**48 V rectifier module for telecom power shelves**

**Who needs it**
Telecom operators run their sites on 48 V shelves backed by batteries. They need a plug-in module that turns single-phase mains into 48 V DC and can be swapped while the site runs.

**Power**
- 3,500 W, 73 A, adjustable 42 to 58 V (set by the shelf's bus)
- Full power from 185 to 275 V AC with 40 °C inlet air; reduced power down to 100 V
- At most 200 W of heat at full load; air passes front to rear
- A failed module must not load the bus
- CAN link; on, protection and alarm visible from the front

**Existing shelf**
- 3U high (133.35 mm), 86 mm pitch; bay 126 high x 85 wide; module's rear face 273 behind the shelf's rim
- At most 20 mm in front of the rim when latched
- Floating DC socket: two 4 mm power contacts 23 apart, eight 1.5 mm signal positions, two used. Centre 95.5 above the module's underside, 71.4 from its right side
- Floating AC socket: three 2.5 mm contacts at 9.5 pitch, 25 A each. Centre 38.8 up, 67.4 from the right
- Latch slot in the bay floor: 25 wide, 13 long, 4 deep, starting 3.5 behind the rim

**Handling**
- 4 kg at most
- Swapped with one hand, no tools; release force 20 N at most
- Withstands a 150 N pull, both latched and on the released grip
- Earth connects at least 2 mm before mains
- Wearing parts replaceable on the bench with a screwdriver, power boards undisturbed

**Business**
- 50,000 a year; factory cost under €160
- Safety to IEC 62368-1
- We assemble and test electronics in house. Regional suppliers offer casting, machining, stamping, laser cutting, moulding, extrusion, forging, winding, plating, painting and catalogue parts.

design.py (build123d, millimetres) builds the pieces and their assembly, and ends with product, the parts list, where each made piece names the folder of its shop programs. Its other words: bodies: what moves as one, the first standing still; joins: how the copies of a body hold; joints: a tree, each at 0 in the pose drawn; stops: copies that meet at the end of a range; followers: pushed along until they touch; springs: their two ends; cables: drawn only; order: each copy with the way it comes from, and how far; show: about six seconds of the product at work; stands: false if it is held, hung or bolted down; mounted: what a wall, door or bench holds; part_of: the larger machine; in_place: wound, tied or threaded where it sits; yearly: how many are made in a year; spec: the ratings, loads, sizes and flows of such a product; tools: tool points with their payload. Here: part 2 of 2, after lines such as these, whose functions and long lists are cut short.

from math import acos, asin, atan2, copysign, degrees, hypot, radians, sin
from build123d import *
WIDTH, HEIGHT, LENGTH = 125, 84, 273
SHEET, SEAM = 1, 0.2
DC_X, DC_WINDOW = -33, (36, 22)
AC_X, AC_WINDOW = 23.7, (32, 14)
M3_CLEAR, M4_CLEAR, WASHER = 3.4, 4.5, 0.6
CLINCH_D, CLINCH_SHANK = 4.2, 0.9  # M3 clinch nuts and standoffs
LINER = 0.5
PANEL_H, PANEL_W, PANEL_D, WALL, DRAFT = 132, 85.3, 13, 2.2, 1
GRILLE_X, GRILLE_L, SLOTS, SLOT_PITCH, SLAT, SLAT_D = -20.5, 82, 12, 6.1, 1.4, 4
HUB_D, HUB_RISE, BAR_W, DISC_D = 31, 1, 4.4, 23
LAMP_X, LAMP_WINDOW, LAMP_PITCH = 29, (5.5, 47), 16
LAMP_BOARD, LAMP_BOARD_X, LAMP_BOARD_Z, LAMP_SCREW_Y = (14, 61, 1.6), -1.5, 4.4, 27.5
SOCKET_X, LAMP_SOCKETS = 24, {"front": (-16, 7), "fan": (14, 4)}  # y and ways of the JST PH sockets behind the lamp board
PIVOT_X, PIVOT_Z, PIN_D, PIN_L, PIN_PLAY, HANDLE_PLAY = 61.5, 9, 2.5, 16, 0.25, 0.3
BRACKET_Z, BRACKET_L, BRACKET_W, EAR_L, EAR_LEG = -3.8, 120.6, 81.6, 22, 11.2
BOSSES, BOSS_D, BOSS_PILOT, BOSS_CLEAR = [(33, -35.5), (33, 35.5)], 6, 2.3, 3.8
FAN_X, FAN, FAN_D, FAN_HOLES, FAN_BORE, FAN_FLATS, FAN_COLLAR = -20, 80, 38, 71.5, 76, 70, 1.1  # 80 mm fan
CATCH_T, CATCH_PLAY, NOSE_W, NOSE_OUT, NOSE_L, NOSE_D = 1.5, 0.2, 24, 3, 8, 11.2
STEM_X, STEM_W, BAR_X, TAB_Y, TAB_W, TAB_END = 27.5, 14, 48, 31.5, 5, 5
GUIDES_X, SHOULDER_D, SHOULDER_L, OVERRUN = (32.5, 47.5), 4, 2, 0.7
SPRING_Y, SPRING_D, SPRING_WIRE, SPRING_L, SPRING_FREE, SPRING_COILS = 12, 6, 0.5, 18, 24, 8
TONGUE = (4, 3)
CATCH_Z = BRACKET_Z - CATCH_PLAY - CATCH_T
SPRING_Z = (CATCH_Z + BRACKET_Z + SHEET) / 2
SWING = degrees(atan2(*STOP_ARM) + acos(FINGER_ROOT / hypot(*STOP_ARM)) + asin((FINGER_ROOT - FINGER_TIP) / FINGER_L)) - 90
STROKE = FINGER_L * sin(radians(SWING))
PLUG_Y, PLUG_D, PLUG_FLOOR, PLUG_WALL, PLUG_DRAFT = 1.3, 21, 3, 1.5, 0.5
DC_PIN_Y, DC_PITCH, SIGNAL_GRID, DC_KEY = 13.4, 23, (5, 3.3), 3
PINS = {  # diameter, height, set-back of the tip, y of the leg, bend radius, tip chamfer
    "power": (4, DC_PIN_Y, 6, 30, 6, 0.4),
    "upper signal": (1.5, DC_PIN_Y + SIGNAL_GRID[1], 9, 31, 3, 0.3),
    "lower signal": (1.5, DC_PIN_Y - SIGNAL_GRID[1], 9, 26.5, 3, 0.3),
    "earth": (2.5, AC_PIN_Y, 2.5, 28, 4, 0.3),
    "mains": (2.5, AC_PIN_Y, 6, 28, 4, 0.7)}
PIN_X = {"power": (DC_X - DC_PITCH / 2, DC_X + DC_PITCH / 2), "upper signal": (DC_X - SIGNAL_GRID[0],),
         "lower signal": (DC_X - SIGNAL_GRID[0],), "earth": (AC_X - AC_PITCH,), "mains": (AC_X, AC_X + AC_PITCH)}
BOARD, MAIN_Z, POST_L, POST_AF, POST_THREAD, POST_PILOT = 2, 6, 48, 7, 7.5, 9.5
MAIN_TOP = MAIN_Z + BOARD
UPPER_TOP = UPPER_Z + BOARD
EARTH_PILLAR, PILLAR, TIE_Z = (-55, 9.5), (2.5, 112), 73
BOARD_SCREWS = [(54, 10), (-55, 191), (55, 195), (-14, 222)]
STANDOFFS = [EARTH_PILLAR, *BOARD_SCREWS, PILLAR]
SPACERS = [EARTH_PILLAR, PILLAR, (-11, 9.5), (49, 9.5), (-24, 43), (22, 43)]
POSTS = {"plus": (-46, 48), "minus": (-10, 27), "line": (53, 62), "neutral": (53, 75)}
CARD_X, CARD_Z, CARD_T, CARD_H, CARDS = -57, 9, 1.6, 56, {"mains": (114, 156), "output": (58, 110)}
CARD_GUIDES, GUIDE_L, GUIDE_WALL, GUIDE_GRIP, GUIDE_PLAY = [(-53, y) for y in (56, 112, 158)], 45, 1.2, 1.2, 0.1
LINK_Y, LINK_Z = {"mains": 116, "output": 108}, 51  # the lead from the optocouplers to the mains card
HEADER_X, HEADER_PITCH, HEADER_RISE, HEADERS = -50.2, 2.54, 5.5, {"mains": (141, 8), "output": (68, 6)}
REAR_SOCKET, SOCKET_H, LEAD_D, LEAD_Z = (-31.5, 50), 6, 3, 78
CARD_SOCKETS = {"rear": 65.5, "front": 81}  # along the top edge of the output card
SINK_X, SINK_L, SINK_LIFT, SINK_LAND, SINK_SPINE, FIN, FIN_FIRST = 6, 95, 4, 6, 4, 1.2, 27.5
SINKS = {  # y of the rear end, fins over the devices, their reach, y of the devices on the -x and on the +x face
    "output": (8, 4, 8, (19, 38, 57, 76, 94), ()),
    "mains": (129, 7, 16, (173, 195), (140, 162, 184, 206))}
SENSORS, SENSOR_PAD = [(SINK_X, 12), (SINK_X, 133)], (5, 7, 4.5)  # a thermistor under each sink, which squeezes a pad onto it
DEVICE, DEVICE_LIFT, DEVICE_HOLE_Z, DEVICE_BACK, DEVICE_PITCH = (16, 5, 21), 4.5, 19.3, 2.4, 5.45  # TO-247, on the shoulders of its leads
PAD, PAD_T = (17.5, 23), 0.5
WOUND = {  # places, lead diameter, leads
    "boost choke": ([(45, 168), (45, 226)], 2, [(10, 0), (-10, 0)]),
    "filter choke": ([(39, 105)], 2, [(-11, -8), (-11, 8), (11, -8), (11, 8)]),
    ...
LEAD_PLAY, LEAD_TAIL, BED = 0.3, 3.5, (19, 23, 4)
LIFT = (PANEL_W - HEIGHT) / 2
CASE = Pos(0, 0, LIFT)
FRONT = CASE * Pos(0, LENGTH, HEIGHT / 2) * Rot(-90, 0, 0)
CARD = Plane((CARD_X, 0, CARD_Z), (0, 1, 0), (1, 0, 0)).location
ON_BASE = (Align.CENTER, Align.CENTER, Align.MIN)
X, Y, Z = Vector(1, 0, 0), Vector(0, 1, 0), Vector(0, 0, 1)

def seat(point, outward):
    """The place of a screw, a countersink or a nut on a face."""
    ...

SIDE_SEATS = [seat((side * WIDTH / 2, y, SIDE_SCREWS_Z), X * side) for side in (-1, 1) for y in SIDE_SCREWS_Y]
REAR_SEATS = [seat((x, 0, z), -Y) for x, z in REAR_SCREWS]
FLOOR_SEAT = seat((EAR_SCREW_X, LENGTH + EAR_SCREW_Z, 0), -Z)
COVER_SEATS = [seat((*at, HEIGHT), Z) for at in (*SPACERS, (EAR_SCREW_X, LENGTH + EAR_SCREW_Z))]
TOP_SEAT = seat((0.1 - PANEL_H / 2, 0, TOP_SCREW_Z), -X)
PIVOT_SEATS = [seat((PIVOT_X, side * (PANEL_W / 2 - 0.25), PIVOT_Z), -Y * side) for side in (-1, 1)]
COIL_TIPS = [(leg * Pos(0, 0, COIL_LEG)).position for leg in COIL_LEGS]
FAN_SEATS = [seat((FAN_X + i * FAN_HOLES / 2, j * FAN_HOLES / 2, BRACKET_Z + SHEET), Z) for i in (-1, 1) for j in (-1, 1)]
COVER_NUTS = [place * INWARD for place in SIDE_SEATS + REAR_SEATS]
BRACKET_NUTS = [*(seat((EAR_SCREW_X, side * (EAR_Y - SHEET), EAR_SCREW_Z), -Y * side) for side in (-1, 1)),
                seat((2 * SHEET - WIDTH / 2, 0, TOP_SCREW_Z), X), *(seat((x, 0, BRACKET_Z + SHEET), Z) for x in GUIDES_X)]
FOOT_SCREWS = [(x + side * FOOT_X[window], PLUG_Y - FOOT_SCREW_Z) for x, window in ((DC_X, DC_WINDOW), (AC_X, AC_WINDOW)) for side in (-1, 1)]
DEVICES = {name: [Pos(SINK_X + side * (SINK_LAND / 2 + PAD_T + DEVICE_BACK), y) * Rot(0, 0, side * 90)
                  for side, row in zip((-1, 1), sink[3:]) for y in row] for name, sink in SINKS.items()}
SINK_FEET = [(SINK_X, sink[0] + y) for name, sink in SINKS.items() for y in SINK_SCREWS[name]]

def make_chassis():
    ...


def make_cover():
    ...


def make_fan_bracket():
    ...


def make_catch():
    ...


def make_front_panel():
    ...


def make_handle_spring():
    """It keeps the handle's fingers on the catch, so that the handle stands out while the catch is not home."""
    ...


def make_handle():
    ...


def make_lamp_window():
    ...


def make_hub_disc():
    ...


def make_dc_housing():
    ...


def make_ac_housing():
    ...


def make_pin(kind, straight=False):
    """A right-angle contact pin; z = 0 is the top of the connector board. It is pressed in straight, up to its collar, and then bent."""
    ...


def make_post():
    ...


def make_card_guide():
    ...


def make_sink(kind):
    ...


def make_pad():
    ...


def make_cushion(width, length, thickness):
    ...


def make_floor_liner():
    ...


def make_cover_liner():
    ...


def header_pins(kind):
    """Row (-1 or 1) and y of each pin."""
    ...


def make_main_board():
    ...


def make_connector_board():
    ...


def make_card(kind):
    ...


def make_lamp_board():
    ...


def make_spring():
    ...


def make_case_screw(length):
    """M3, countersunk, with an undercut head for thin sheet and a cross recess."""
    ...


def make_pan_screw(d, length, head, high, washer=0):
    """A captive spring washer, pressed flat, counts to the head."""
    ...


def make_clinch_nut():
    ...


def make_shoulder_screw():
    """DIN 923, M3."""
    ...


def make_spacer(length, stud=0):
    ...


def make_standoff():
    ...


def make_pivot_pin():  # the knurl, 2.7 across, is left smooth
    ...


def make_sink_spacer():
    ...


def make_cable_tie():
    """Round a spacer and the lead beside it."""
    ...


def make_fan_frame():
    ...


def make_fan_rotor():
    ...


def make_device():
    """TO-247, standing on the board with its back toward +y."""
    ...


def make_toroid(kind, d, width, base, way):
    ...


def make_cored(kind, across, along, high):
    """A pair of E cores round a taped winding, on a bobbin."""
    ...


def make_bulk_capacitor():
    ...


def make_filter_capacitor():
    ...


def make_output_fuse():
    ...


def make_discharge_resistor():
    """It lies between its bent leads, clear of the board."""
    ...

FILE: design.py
def make_header(kind):
    """Right-angle pin header, two rows at 2.54."""
    y0, count = HEADERS[kind]
    with BuildPart() as header:
        Box(2 * HEADER_PITCH, count * HEADER_PITCH, 2.5, align=ON_BASE)
        for row, y in header_pins(kind):
            with Locations((row * HEADER_PITCH / 2, y - y0, HEADER_RISE + row * HEADER_PITCH / 2)):
                Box(0.64, 0.64, HEADER_RISE + row * HEADER_PITCH / 2 + LEAD_TAIL, align=(Align.CENTER, Align.CENTER, Align.MAX))
                Box(HEADER_X - CARD_X + row * HEADER_PITCH / 2 + 1.2, 0.64, 0.64, align=(Align.MAX, Align.CENTER, Align.CENTER))
    return header.part

if __name__ == "__main__":
    main, upper = CASE * Pos(0, 0, MAIN_TOP), CASE * Pos(0, 0, UPPER_TOP)
    flip, devices = Rot(180, 0, 0), DEVICES["output"] + DEVICES["mains"]
    case_screw, wall_screw, clinch_nut, spring = make_case_screw(6), make_case_screw(5), make_clinch_nut(), make_spring()
    earth_pillar, earth_spacer, sink_spacer = make_spacer(POST_L, 6), make_spacer(25, 6), make_sink_spacer()
    card_guide, sensor_pad = make_card_guide(), make_cushion(*SENSOR_PAD)
    standoff, post, spacer, pad, device = make_standoff(), make_post(), make_spacer(25), make_pad(), make_device()
    m3x8, m3x12 = (make_pan_screw(3, length, 5.6, 2.4, WASHER) for length in (8, 12))
    m4x8, m4x45 = (make_pan_screw(4, length, 8, 3.1, WASHER) for length in (8, 45))
    boss_screw, small_screw = make_pan_screw(2.9, 9.5, 5.5, 2.4), make_pan_screw(2.2, 6.5, 4.2, 1.8)
    power_pin, mains_pin, pivot_pin, shoulder_screw = make_pin("power"), make_pin("mains"), make_pivot_pin(), make_shoulder_screw()
    boost_choke, bulk_capacitor = make_toroid("boost choke", 46, 26, (26, 30), X), make_bulk_capacitor()
    discharge_resistor = make_discharge_resistor()
    assembly = Compound(children=[
        CASE * make_chassis(),  # Chassis-1
        CASE * make_cover(),  # Cover-1
        CASE * Pos(0, 0, SHEET) * make_floor_liner(),  # Floor liner-1
        CASE * Pos(0, 0, HEIGHT - SHEET - LINER) * make_cover_liner(),  # Cover liner-1
        *[CASE * place * case_screw for place in (FLOOR_SEAT, *COVER_SEATS)],  # Case screw
        *[CASE * place * wall_screw for place in REAR_SEATS + SIDE_SEATS],  # Wall screw
        *[CASE * place * clinch_nut for place in COVER_NUTS],  # Clinch nut
        *[CASE * Pos(*at) * standoff for at in STANDOFFS],  # Standoff
        main * Pos(0, 0, -BOARD) * make_main_board(),  # Main board-1
        *[main * Pos(*at) * m3x8 for at in BOARD_SCREWS],  # Board screw
        *[main * Pos(*at) * earth_pillar for at in SPACERS[:2]],  # Earth pillar
        CASE * Pos(*PILLAR, TIE_Z) * make_cable_tie(),  # Cable tie-1
        main * Pos(SINK_X, SINKS["output"][0]) * make_sink("output"),  # Output heat sink-1
        main * Pos(SINK_X, SINKS["mains"][0]) * make_sink("mains"),  # Mains heat sink-1
        *[main * Pos(*at) * sink_spacer for at in SINK_FEET],  # Sink spacer
        *[main * Pos(*at, -BOARD) * flip * m3x12 for at in SINK_FEET],  # Sink screw
        *[main * Pos(*at) * sensor_pad for at in SENSORS],  # Sensor pad
        main * devices[0] * device,  # Blocking transistor-1
        *[main * place * device for place in devices[1:5]],  # Rectifier transistor
        *[main * devices[k] * device for k in (5, 6, 7, 10)],  # Switching transistor
        *[main * place * device for place in devices[8:10]],  # Boost diode
        *[main * place * Pos(0, DEVICE_BACK + PAD_T, DEVICE_HOLE_Z) * Rot(90, 0, 0) * pad for place in devices],  # Thermal pad
        *[main * place * seat((0, DEVICE_BACK - DEVICE[1], DEVICE_HOLE_Z), -Y) * m3x12 for place in devices],  # Device screw
        *[main * Pos(*at) * boost_choke for at in WOUND["boost choke"][0]],  # Boost choke
        main * Pos(*WOUND["filter choke"][0][0]) * make_toroid("filter choke", 38, 21, (30, 21), Y),  # Filter choke-1
        main * Pos(*WOUND["resonant choke"][0][0]) * make_cored("resonant choke", 24, 24, 30),  # Resonant choke-1
        main * Pos(*WOUND["transformer"][0][0]) * make_cored("transformer", 42, 55, 58),  # Transformer-1
        main * Pos(*WOUND["output choke"][0][0]) * make_cored("output choke", 22, 20, 18),  # Output choke-1
        main * Pos(*WOUND["output fuse"][0][0]) * make_output_fuse(),  # Output fuse-1
        *[main * Pos(*at) * discharge_resistor for at in WOUND["discharge resistor"][0]],  # Discharge resistor
        *[main * Pos(*at) * Rot(0, 0, 180 * k) * bulk_capacitor for k, at in enumerate(WOUND["bulk capacitor"][0])],  # Bulk capacitor
        main * Pos(*WOUND["filter capacitor"][0][0]) * make_filter_capacitor(),  # Filter capacitor-1
        main * Pos(*WOUND["filter capacitor"][0][0]) * make_cushion(*BED),  # Capacitor bed-1
        main * Pos(HEADER_X, HEADERS["mains"][0]) * make_header("mains"),  # Long header-1
        main * Pos(HEADER_X, HEADERS["output"][0]) * make_header("output"),  # Short header-1
        CASE * CARD * make_card("mains"),  # Mains card-1
        CASE * CARD * make_card("output"),  # Output card-1
        *[main * Pos(*at) * card_guide for at in CARD_GUIDES],  # Card guide
        *[main * Pos(*at, -BOARD) * flip * boss_screw for at in CARD_GUIDES],  # Guide screw
        *[main * Pos(*at) * post for at in POSTS.values()],  # Power post
        *[upper * Pos(*at) * m4x8 for at in POSTS.values()],  # Post screw
        *[main * Pos(*at, -BOARD) * flip * m4x8 for at in POSTS.values()],  # Post screw
        upper * Pos(0, 0, -BOARD) * make_connector_board(),  # Connector board-1
        *[upper * Pos(*at) * earth_spacer for at in SPACERS[:2]],  # Earth spacer
        *[upper * Pos(*at) * spacer for at in SPACERS[2:]],  # Spacer
        *[upper * Pos(*at, -BOARD) * flip * m3x8 for at in SPACERS[2:]],  # Board screw
        upper * Pos(DC_X, PLUG_Y) * Rot(90, 0, 0) * make_dc_housing(),  # DC housing-1
        upper * Pos(AC_X, PLUG_Y) * Rot(90, 0, 0) * make_ac_housing(),  # AC housing-1
        *[upper * Pos(*at, -BOARD) * flip * small_screw for at in FOOT_SCREWS],  # Housing screw
        *[upper * Pos(x, 0) * power_pin for x in PIN_X["power"]],  # Power pin
        upper * Pos(*PIN_X["upper signal"], 0) * make_pin("upper signal"),  # Upper signal pin-1
        upper * Pos(*PIN_X["lower signal"], 0) * make_pin("lower signal"),  # Lower signal pin-1
        upper * Pos(*PIN_X["earth"], 0) * make_pin("earth"),  # Earth pin-1
        *[upper * Pos(x, 0) * mains_pin for x in PIN_X["mains"]],  # Mains pin
        FRONT * make_front_panel(),  # Front panel-1
        FRONT * TOP_SEAT * make_case_screw(8),  # Panel screw-1
        FRONT * Pos(GRILLE_X, 0, PANEL_D) * make_hub_disc(),  # Hub disc-1
        FRONT * Pos(LAMP_X, 0) * make_lamp_window(),  # Lamp window-1
        FRONT * Pos(LAMP_X, 0, LAMP_BOARD_Z) * make_lamp_board(),  # Lamp board-1
        *[FRONT * Pos(LAMP_X, side * LAMP_SCREW_Y, LAMP_BOARD_Z) * flip * small_screw for side in (-1, 1)],  # Lamp screw
        FRONT * make_handle(),  # Handle-1
        FRONT * make_handle_spring(),  # Handle spring-1
        *[FRONT * place * pivot_pin for place in PIVOT_SEATS],  # Pivot pin
        FRONT * make_fan_bracket(),  # Fan bracket-1
        *[FRONT * place * clinch_nut for place in BRACKET_NUTS],  # Clinch nut
        *[FRONT * Pos(*at, BRACKET_Z) * flip * boss_screw for at in BOSSES],  # Boss screw
        FRONT * make_catch(),  # Catch-1
        *[FRONT * Pos(x, 0, BRACKET_Z + SHEET - CLINCH_SHANK) * flip * shoulder_screw for x in GUIDES_X],  # Shoulder screw
        *[FRONT * seat((BAR_X - SPRING_L, side * SPRING_Y, SPRING_Z), X) * spring for side in (-1, 1)],  # Catch spring
        FRONT * Pos(FAN_X, 0, BRACKET_Z - FAN_D) * make_fan_frame(),  # Fan frame-1
        FRONT * Pos(FAN_X, 0, BRACKET_Z - FAN_D) * make_fan_rotor(),  # Fan rotor-1
        *[FRONT * place * Pos(0, 0, -SHEET - FAN_D) * flip * m4x45 for place in FAN_SEATS],  # Fan screw
    ])


def copies(name, last, first=1):
    return [f"{name}-{k}" for k in range(first, last + 1)]


def made(name, material, finish, **more):
    return {name: {"folder": name.lower().replace(" ", "_"), "material": material, "finish": finish, **more}}


def bought(name, finish, material, grams, **more):
    return {"bought": name, "finish": finish, "material": material, "grams": grams, **more}


def thread(male, d, start, end):
    return {"male": male, "d": d, "pitch": {3: 0.5, 4: 0.7}[d], "from": [0, 0, start], "to": [0, 0, end]}


def front(x, y, z):
    """A point of the front unit in the product's frame."""
    return list((FRONT * Pos(x, y, z)).position)


def put(names, way, travel):
    return {"put": [names] if isinstance(names, str) else names, "from": list(way), "travel": travel}


def sems(d, length, grams):
    return bought(f"pan head screw M{d}x{length}, cross recess, captive spring washer", "zinc steel", "steel", grams, threads=[thread(True, d, 0, WASHER - length)])


def pillar(length, grams):
    return bought(f"hex spacer M3 x {length}, male-female", "nickel", "brass", grams, threads=[thread(True, 3, 0, -6), thread(False, 3, length, length - 8)])


def lead(*points):
    return {"d": LEAD_D, "finish": "black rubber", "through": [["frame", list(Vector(at) + Z * LIFT), list(way)] for at, way in points]}


def socket(name):
    return (CARD_X + CARD_T + 2.5, CARD_SOCKETS[name], CARD_Z + CARD_H), Z

def lamp_socket(name, z=LAMP_BOARD_Z - SOCKET_H):
    return (SOCKET_X, LENGTH + z, HEIGHT / 2 - LAMP_SOCKETS[name][0]), Y


ON_OUTPUT_SINK = ["Blocking transistor-1", *copies("Rectifier transistor", 4)]

BRIDGE, BOOST = copies("Switching transistor", 2), ["Switching transistor-3", *copies("Boost diode", 2), "Switching transistor-4"]
MAGNETICS = [*copies("Boost choke", 2), "Filter choke-1", "Resonant choke-1", "Transformer-1", "Output choke-1", *copies("Bulk capacitor", 2), "Filter capacitor-1"]
DC_PINS, AC_PINS = [*copies("Power pin", 2), "Lower signal pin-1", "Upper signal pin-1"], ["Earth pin-1", *copies("Mains pin", 2)]
HEADER_COPIES = ["Long header-1", "Short header-1"]
FAN_NAME, BLUE_GREY = "fan 80 x 38 48 V 14 W 85 CFM 220 Pa, ball bearing, telecom type for 36 to 60 V", "#8aa6b8 plastic"

product = {
    "name": "48 V telecom rectifier module, 3500 W",
    "yearly": 50000,
    "pieces": {
        **made("Chassis", "aluminium 5052-H32", "brushed aluminium"),
        **made("Cover", "aluminium 5052-H32", "brushed aluminium"),
        **made("Fan bracket", "galvanised steel DX51D", "zinc steel"),
        **made("Catch", "steel DC01", "zinc steel"),
        **made("Catch spring", "stainless steel 304", "stainless steel"),
        **made("Handle spring", "stainless steel 304", "stainless steel"),
        **made("Front panel", "PC-ABS V0", BLUE_GREY),
        **made("Handle", "PA6-GF50", BLUE_GREY),
        **made("Lamp window", "PC", "clear"),
        **made("Hub disc", "PC", "#0f9a48 plastic"),
        **made("DC housing", "PBT-GF30 V0", "black plastic"),
        **made("AC housing", "PBT-GF30 V0", "black plastic"),
        **made("Power pin", "copper", "silver", set=True),
        **made("Upper signal pin", "brass C260", "gold", set=True),
        **made("Lower signal pin", "brass C260", "gold", set=True),
        **made("Earth pin", "copper", "gold", set=True),
        **made("Mains pin", "copper", "gold", set=True),
        **made("Power post", "copper", "tin"),
        **made("Output heat sink", "aluminium 6063-T6", "aluminium"),
        **made("Mains heat sink", "aluminium 6063-T6", "aluminium"),
        **made("Thermal pad", "silicone", "grey rubber"),  # filled with ceramic, on glass cloth, 3 W/mK
        **made("Sensor pad", "silicone", "grey rubber"),  # a soft gap filler
        **made("Card guide", "PC-ABS V0", "black plastic"),
        **made("Capacitor bed", "rubber CR", "black rubber"),
        **made("Floor liner", "PC V0", "black plastic"),
        **made("Cover liner", "PC V0", "black plastic"),
        **made("Main board", "FR4", "#1c5a32 plastic"),
        **made("Connector board", "FR4", "#1c5a32 plastic"),
        **made("Mains card", "FR4", "#1c5a32 plastic"),
        **made("Output card", "FR4", "#1c5a32 plastic"),
        **made("Lamp board", "FR4", "#1c5a32 plastic"),
        "Case screw": bought("countersunk screw M3x6, cross recess, undercut head, locking patch", "zinc steel", "steel", 0.4, threads=[thread(True, 3, -0.9, -6)]),
        "Wall screw": bought("countersunk screw M3x5, cross recess, undercut head, locking patch", "zinc steel", "steel", 0.35, threads=[thread(True, 3, -0.9, -5)]),
        "Panel screw": bought("countersunk screw M3x8, cross recess, undercut head, locking patch", "zinc steel", "steel", 0.5, threads=[thread(True, 3, -0.9, -8)]),
        "Shoulder screw": bought("shoulder screw DIN 923 M3 x 2, locking patch", "zinc steel", "steel", 0.9, threads=[thread(True, 3, 0, -4.5)]),
        "Earth pillar": pillar(POST_L, 10),
        "Earth spacer": pillar(25, 5),
        "Spacer": bought("hex spacer M3 x 25, female-female", "nickel", "brass", 4, threads=[thread(False, 3, 25, 0)]),
        "Standoff": {"bought": "STANDOFF M3x6"},
        "Clinch nut": {"bought": "CLINCH M3"},
        "Board screw": sems(3, 8, 0.7),
        "Sink screw": sems(3, 12, 0.9),
        "Sink spacer": bought("round spacer 3.2 x 5 x 4", "nickel", "brass", 0.4),
        "Device screw": sems(3, 12, 0.9),
        "Post screw": sems(4, 8, 1.6),
        "Fan screw": sems(4, 45, 4.6),
        "Housing screw": {"bought": "TAPPING 2.2x6.5"},
        "Boss screw": {"bought": "TAPPING 2.9x9.5"},
        "Guide screw": {"bought": "TAPPING 2.9x9.5"},
        "Lamp screw": {"bought": "TAPPING 2.2x6.5"},
        "Pivot pin": bought("knurled hinge pin 2.5x16, straight knurl at one end", "stainless steel", "stainless steel", 0.6),
        "Cable tie": bought("cable tie 2.5 x 100, cut short", "black plastic", "PA6 V0", 0.2, flexible=True),
        "Fan frame": bought(FAN_NAME, "black plastic", "PBT-GF30 V0", 110),
        "Fan rotor": bought(FAN_NAME, "black plastic", "PBT-GF30 V0", 60),
        "Blocking transistor": bought("MOSFET TO-247 100 V 1.1 mOhm, loss 10 W", "black plastic", "epoxy", 6),
        "Rectifier transistor": bought("MOSFET TO-247 150 V 2.3 mOhm, loss 4.5 W", "black plastic", "epoxy", 6),
        "Switching transistor": bought("superjunction MOSFET TO-247 600 V 17 mOhm, loss 12 W", "black plastic", "epoxy", 6),
        "Boost diode": bought("SiC diode TO-247 650 V 20 A, loss 7 W", "black plastic", "epoxy", 6),
        "Boost choke": bought("toroidal choke 150 uH 23 A, loss 9 W", "copper", "copper", 240),  # enamelled wire on a powder core
        "Filter choke": bought("common-mode choke 2 x 2 mH 25 A, loss 4 W", "copper", "copper", 120),  # enamelled wire on a ferrite ring
        "Resonant choke": bought("ferrite choke 3 uH 25 A, loss 5 W", "dark grey plastic", "ferrite", 80),
        "Transformer": bought("ferrite transformer E55, 15 : 4 + 4 turns, 40 uH with 5 uH leakage, 100 kHz, reinforced insulation, loss 20 W", "dark grey plastic", "ferrite", 480),
        "Output choke": bought("ferrite choke 0.3 uH 100 A, loss 1.5 W", "dark grey plastic", "ferrite", 30),
        "Output fuse": bought("telecom fuse 100 A 170 V DC, upright, with solder leads, loss 3 W", "black plastic", "ceramic", 12),
        "Discharge resistor": bought("metal film resistor 120 kOhm 3 W 750 V, axial", "#7a3b2e plastic", "ceramic", 1.5),
        "Bulk capacitor": bought("electrolytic capacitor 820 uF 475 V 105 C, 35 x 60, snap-in", "#4a2a28 plastic", "aluminium", 85),
        "Filter capacitor": bought("film capacitor X2 4.7 uF 310 V AC, 21 x 31 x 31.5", "#c8a020 plastic", "PP V0", 22),
        "Long header": bought("right-angle pin header 2 x 8, 2.54", "black plastic", "brass", 2),
        "Short header": bought("right-angle pin header 2 x 6, 2.54", "black plastic", "brass", 1.5)},
    "bodies": {"frame": ["Chassis-1"], "handle": ["Handle-1"], "catch": ["Catch-1"], "rotor": ["Fan rotor-1"]},
    "joins": [
        *([name, "Chassis-1", "press"] for name in copies("Standoff", 6)),
        *([name, "Front panel-1", "press"] for name in copies("Pivot pin", 2)),
        *([name, "Cover-1", "press"] for name in copies("Clinch nut", 8)),
        *([name, "Fan bracket-1", "press"] for name in copies("Clinch nut", 13, 9)),
        *([name, "DC housing-1", "press"] for name in DC_PINS), *([name, "AC housing-1", "press"] for name in AC_PINS),
        *([name, "Connector board-1", "solder"] for name in DC_PINS + AC_PINS),
        *([name, "Main board-1", "solder"] for name in ON_OUTPUT_SINK + BRIDGE + BOOST + MAGNETICS + HEADER_COPIES + ["Output fuse-1", *copies("Discharge resistor", 4)]),
        *([name, "Main board-1", "glue"] for name in MAGNETICS[:-1]),  # beads of silicone round their bases, left undrawn
        ["Long header-1", "Mains card-1", "solder"], ["Short header-1", "Output card-1", "solder"],
        ["Floor liner-1", "Chassis-1", "glue"], ["Cover liner-1", "Cover-1", "glue"], ["Hub disc-1", "Front panel-1", "glue"],
        *([name, "Main board-1", "glue"] for name in ("Capacitor bed-1", *copies("Sensor pad", 2))), ["Cable tie-1", "Earth spacer-2", "tie"]],
    "joints": [
        {"name": "handle", "type": "hinge", "on": "frame", "moves": "handle", "at": front(PIVOT_X, 0, PIVOT_Z), "axis": [0, 0, -1], "range": [0, SWING]},
        {"name": "catch", "type": "slide", "on": "frame", "moves": "catch", "at": front(BAR_X, 0, CATCH_Z), "axis": [-1, 0, 0], "range": [0, STROKE]},
        {"name": "fan", "type": "hinge", "on": "frame", "moves": "rotor", "at": front(FAN_X, 0, BRACKET_Z - FAN_D / 2), "axis": [0, 1, 0]}],
    "stops": [{"joint": "handle", "at": at, "between": ["Handle-1", "Front panel-1"]} for at in (0, SWING)],
    "followers": [{"joint": "catch", "between": ["Catch-1", "Handle-1"], "toward": -1}],
    "springs": [*({"copy": name, "from": ["frame", front(BAR_X - SPRING_L, y, SPRING_Z)], "to": ["catch", front(BAR_X, y, SPRING_Z)]}
                  for name, y in zip(copies("Catch spring", 2), (-SPRING_Y, SPRING_Y))),
                {"copy": "Handle spring-1", "from": ["frame", front(*COIL_TIPS[1])], "to": ["handle", front(*COIL_TIPS[0])]}],
    "cables": [  # the front lead's loop lets the front unit come out of the closed case
        lead(socket("front"), ((-40, 86, LEAD_Z), X), ((-10, 106, TIE_Z - 3), X), ((PILLAR[0] - 3.2 - LEAD_D / 2, PILLAR[1], TIE_Z), Z), ((-12, 126, LEAD_Z), Y - X),
             ((-42, 155, LEAD_Z), Y), ((0, 180, LEAD_Z), X), ((40, 205, LEAD_Z - 3), Y), lamp_socket("front", -20), lamp_socket("front")),
        lead(((FAN_X + FAN / 2, LENGTH + BRACKET_Z - FAN_D + 3, 15), X), lamp_socket("fan", -20), lamp_socket("fan")),
        lead(socket("rear"), ((-43, 59, LEAD_Z - 2), X - Y), ((*REAR_SOCKET, UPPER_TOP + SOCKET_H), -Z)),
        lead(((CARD_X + CARD_T, LINK_Y["output"], CARD_Z + LINK_Z), X), ((-51.5, sum(LINK_Y.values()) / 2, CARD_Z + LINK_Z), Y),
             ((CARD_X + CARD_T, LINK_Y["mains"], CARD_Z + LINK_Z), -X))],
    "order": [
        {"group": "output sink", "steps": [
            {"put": ["Output heat sink-1"]}, put(copies("Thermal pad", 5), -X, 20), put(ON_OUTPUT_SINK, -X, 20), put(copies("Device screw", 5), -X, 20)]},
        {"group": "mains sink", "steps": [
            {"put": ["Mains heat sink-1"]}, put(copies("Thermal pad", 7, 6), -X, 20), put(BRIDGE, -X, 20), put(copies("Device screw", 7, 6), -X, 20),
            put(copies("Thermal pad", 11, 8), X, 20), put(BOOST, X, 20), put(copies("Device screw", 11, 8), X, 20)]},
        {"group": "mains card", "steps": [{"put": ["Mains card-1"]}, put("Long header-1", X, 15)]},
        {"group": "output card", "steps": [{"put": ["Output card-1"]}, put("Short header-1", X, 15)]},
        {"group": "power stage", "steps": [
            {"put": ["Main board-1"]}, put(copies("Sensor pad", 2) + copies("Sink spacer", 4), Z, 10), put("@output sink", Z, 20), put("@mains sink", Z, 70),
            put(copies("Sink screw", 4), -Z, 15), put(copies("Card guide", 3), Z, 10), put(copies("Guide screw", 3), -Z, 15),
            put("Capacitor bed-1", Z, 50), put([*MAGNETICS, "Output fuse-1", *copies("Discharge resistor", 4)], Z, 75), put("@mains card", Z, 70), put("@output card", Z, 70),
            put(copies("Power post", 4), Z, 70), put(copies("Post screw", 8, 5), -Z, 15)]},
        {"group": "DC plug", "steps": [{"put": ["DC housing-1"]}, put(DC_PINS[:3], -Y, 50), put(DC_PINS[3], -Y, 50)]},
        {"group": "AC plug", "steps": [{"put": ["AC housing-1"]}, put(AC_PINS, -Y, 50)]},
        {"group": "plugs", "steps": [
            {"put": ["Connector board-1"]}, put("@DC plug", Z, 20), put("@AC plug", Z, 30), put(copies("Housing screw", 4), -Z, 15),
            put(copies("Spacer", 4), Z, 30), put(copies("Board screw", 8, 5), -Z, 15)]},
        {"group": "fan tray", "steps": [
            {"put": ["Fan bracket-1"]}, put("Clinch nut-9", -Z, 10), put("Clinch nut-10", Z, 10), put("Clinch nut-11", X, 10), put(copies("Clinch nut", 13, 12), Y, 10),
            {"put": copies("Catch spring", 2), "path": [[TONGUE[0] + 0.25, 0, 0], [0, 20, 0]]}, put("Catch-1", X, 50),
            put(copies("Shoulder screw", 2), -Y, 20), put(["Fan frame-1", "Fan rotor-1"], -Y, 20), put(copies("Fan screw", 4), -Y, 50)]},
        {"group": "front", "steps": [
            {"put": ["Front panel-1"]}, put("Hub disc-1", Y, 10), put("Lamp window-1", -Y, 20), put("Lamp board-1", -Y, 20), put(copies("Lamp screw", 2), -Y, 20),
            put("Handle spring-1", Y, 20), put("Handle-1", Y, 20), put("Pivot pin-1", Z, 20), put("Pivot pin-2", -Z, 20), put("@fan tray", -Y, 30), put(copies("Boss screw", 2), -Y, 50)]},
        {"group": "lid", "steps": [
            {"put": ["Cover-1"]}, put(copies("Clinch nut", 3), X, 10), put(copies("Clinch nut", 6, 4), -X, 10), put(copies("Clinch nut", 8, 7), Y, 10), put("Cover liner-1", -Z, 25)]},
        {"put": ["Chassis-1"]}, put(copies("Standoff", 6), -Z, 10), put("Floor liner-1", Z, 90),
        put("@power stage", Z, 90), put(copies("Board screw", 4) + copies("Earth pillar", 2), Z, 90),
        put("@plugs", Z, 40), put(copies("Post screw", 4) + copies("Earth spacer", 2), Z, 35),
        put("@front", Y, 65), put("Panel screw-1", -X, 12), put("Case screw-1", -Z, 10), {"put": ["Cable tie-1"], "in_place": "tied"},
        put("@lid", Z, 25), put(copies("Wall screw", 2), -Y, 10), put(copies("Wall screw", 5, 3), -X, 10),
        put(copies("Wall screw", 8, 6), X, 10), put(copies("Case screw", 8, 2), Z, 10)],
    "show": [{"move": {"handle": SWING}, "seconds": 1.2}, {"move": {"handle": 0}, "seconds": 0.8}, {"light": True, "seconds": 1},
             {"move": {"fan": 1800}, "seconds": 3, "steady": True}],
    "stands": False, "mounted": ["Chassis-1"], "part_of": "48 V power shelf",
    "spec": {
        "size": [PANEL_H, LENGTH + PANEL_D + HUB_RISE, PANEL_W], "volts": 230, "watts": 3500,
        "grams": 2900,
        "mates": [["Fan frame-1", "fan 80"], ["Fan bracket-1", "fan 80 seat"]],
        "swap": {"pull": [0, 1, 0], "grip": "Handle-1", "release": "handle", "tools": False},
        "air": {"in": [0, 1, 0], "watts": 179, "rise": 15},
        "amps": {**dict.fromkeys(copies("Power pin", 2) + copies("Power post", 2), 73), **dict.fromkeys(copies("Mains pin", 2) + copies("Power post", 4, 3), 22.5)},
        "live": {**dict.fromkeys(copies("Mains pin", 2) + copies("Power post", 4, 3) + ["Filter choke-1"], 305), **dict.fromkeys(copies("Boost choke", 2), 440)},
        "work": [{"drive": "handle", "by": "finger", "out": "catch", "travel": 6}],
        "loads": [{"on": "Handle-1", "newtons": 150, "way": [0, 1, 0]},
                  {"on": "Catch-1", "newtons": 150, "way": [0, -1, 0], "at": front(WIDTH / 2 + NOSE_OUT / 2, 0, CATCH_Z + CATCH_T)},  # its heel hands this to the chassis
                  {"on": "DC housing-1", "newtons": 150, "way": [0, 1, 0]},
                  *({"on": name, "newtons": 75, "way": [0, 1, 0], "at": [x, PINS["power"][2], LIFT + UPPER_TOP + DC_PIN_Y]} for name, x in zip(DC_PINS, PIN_X["power"]))]}}
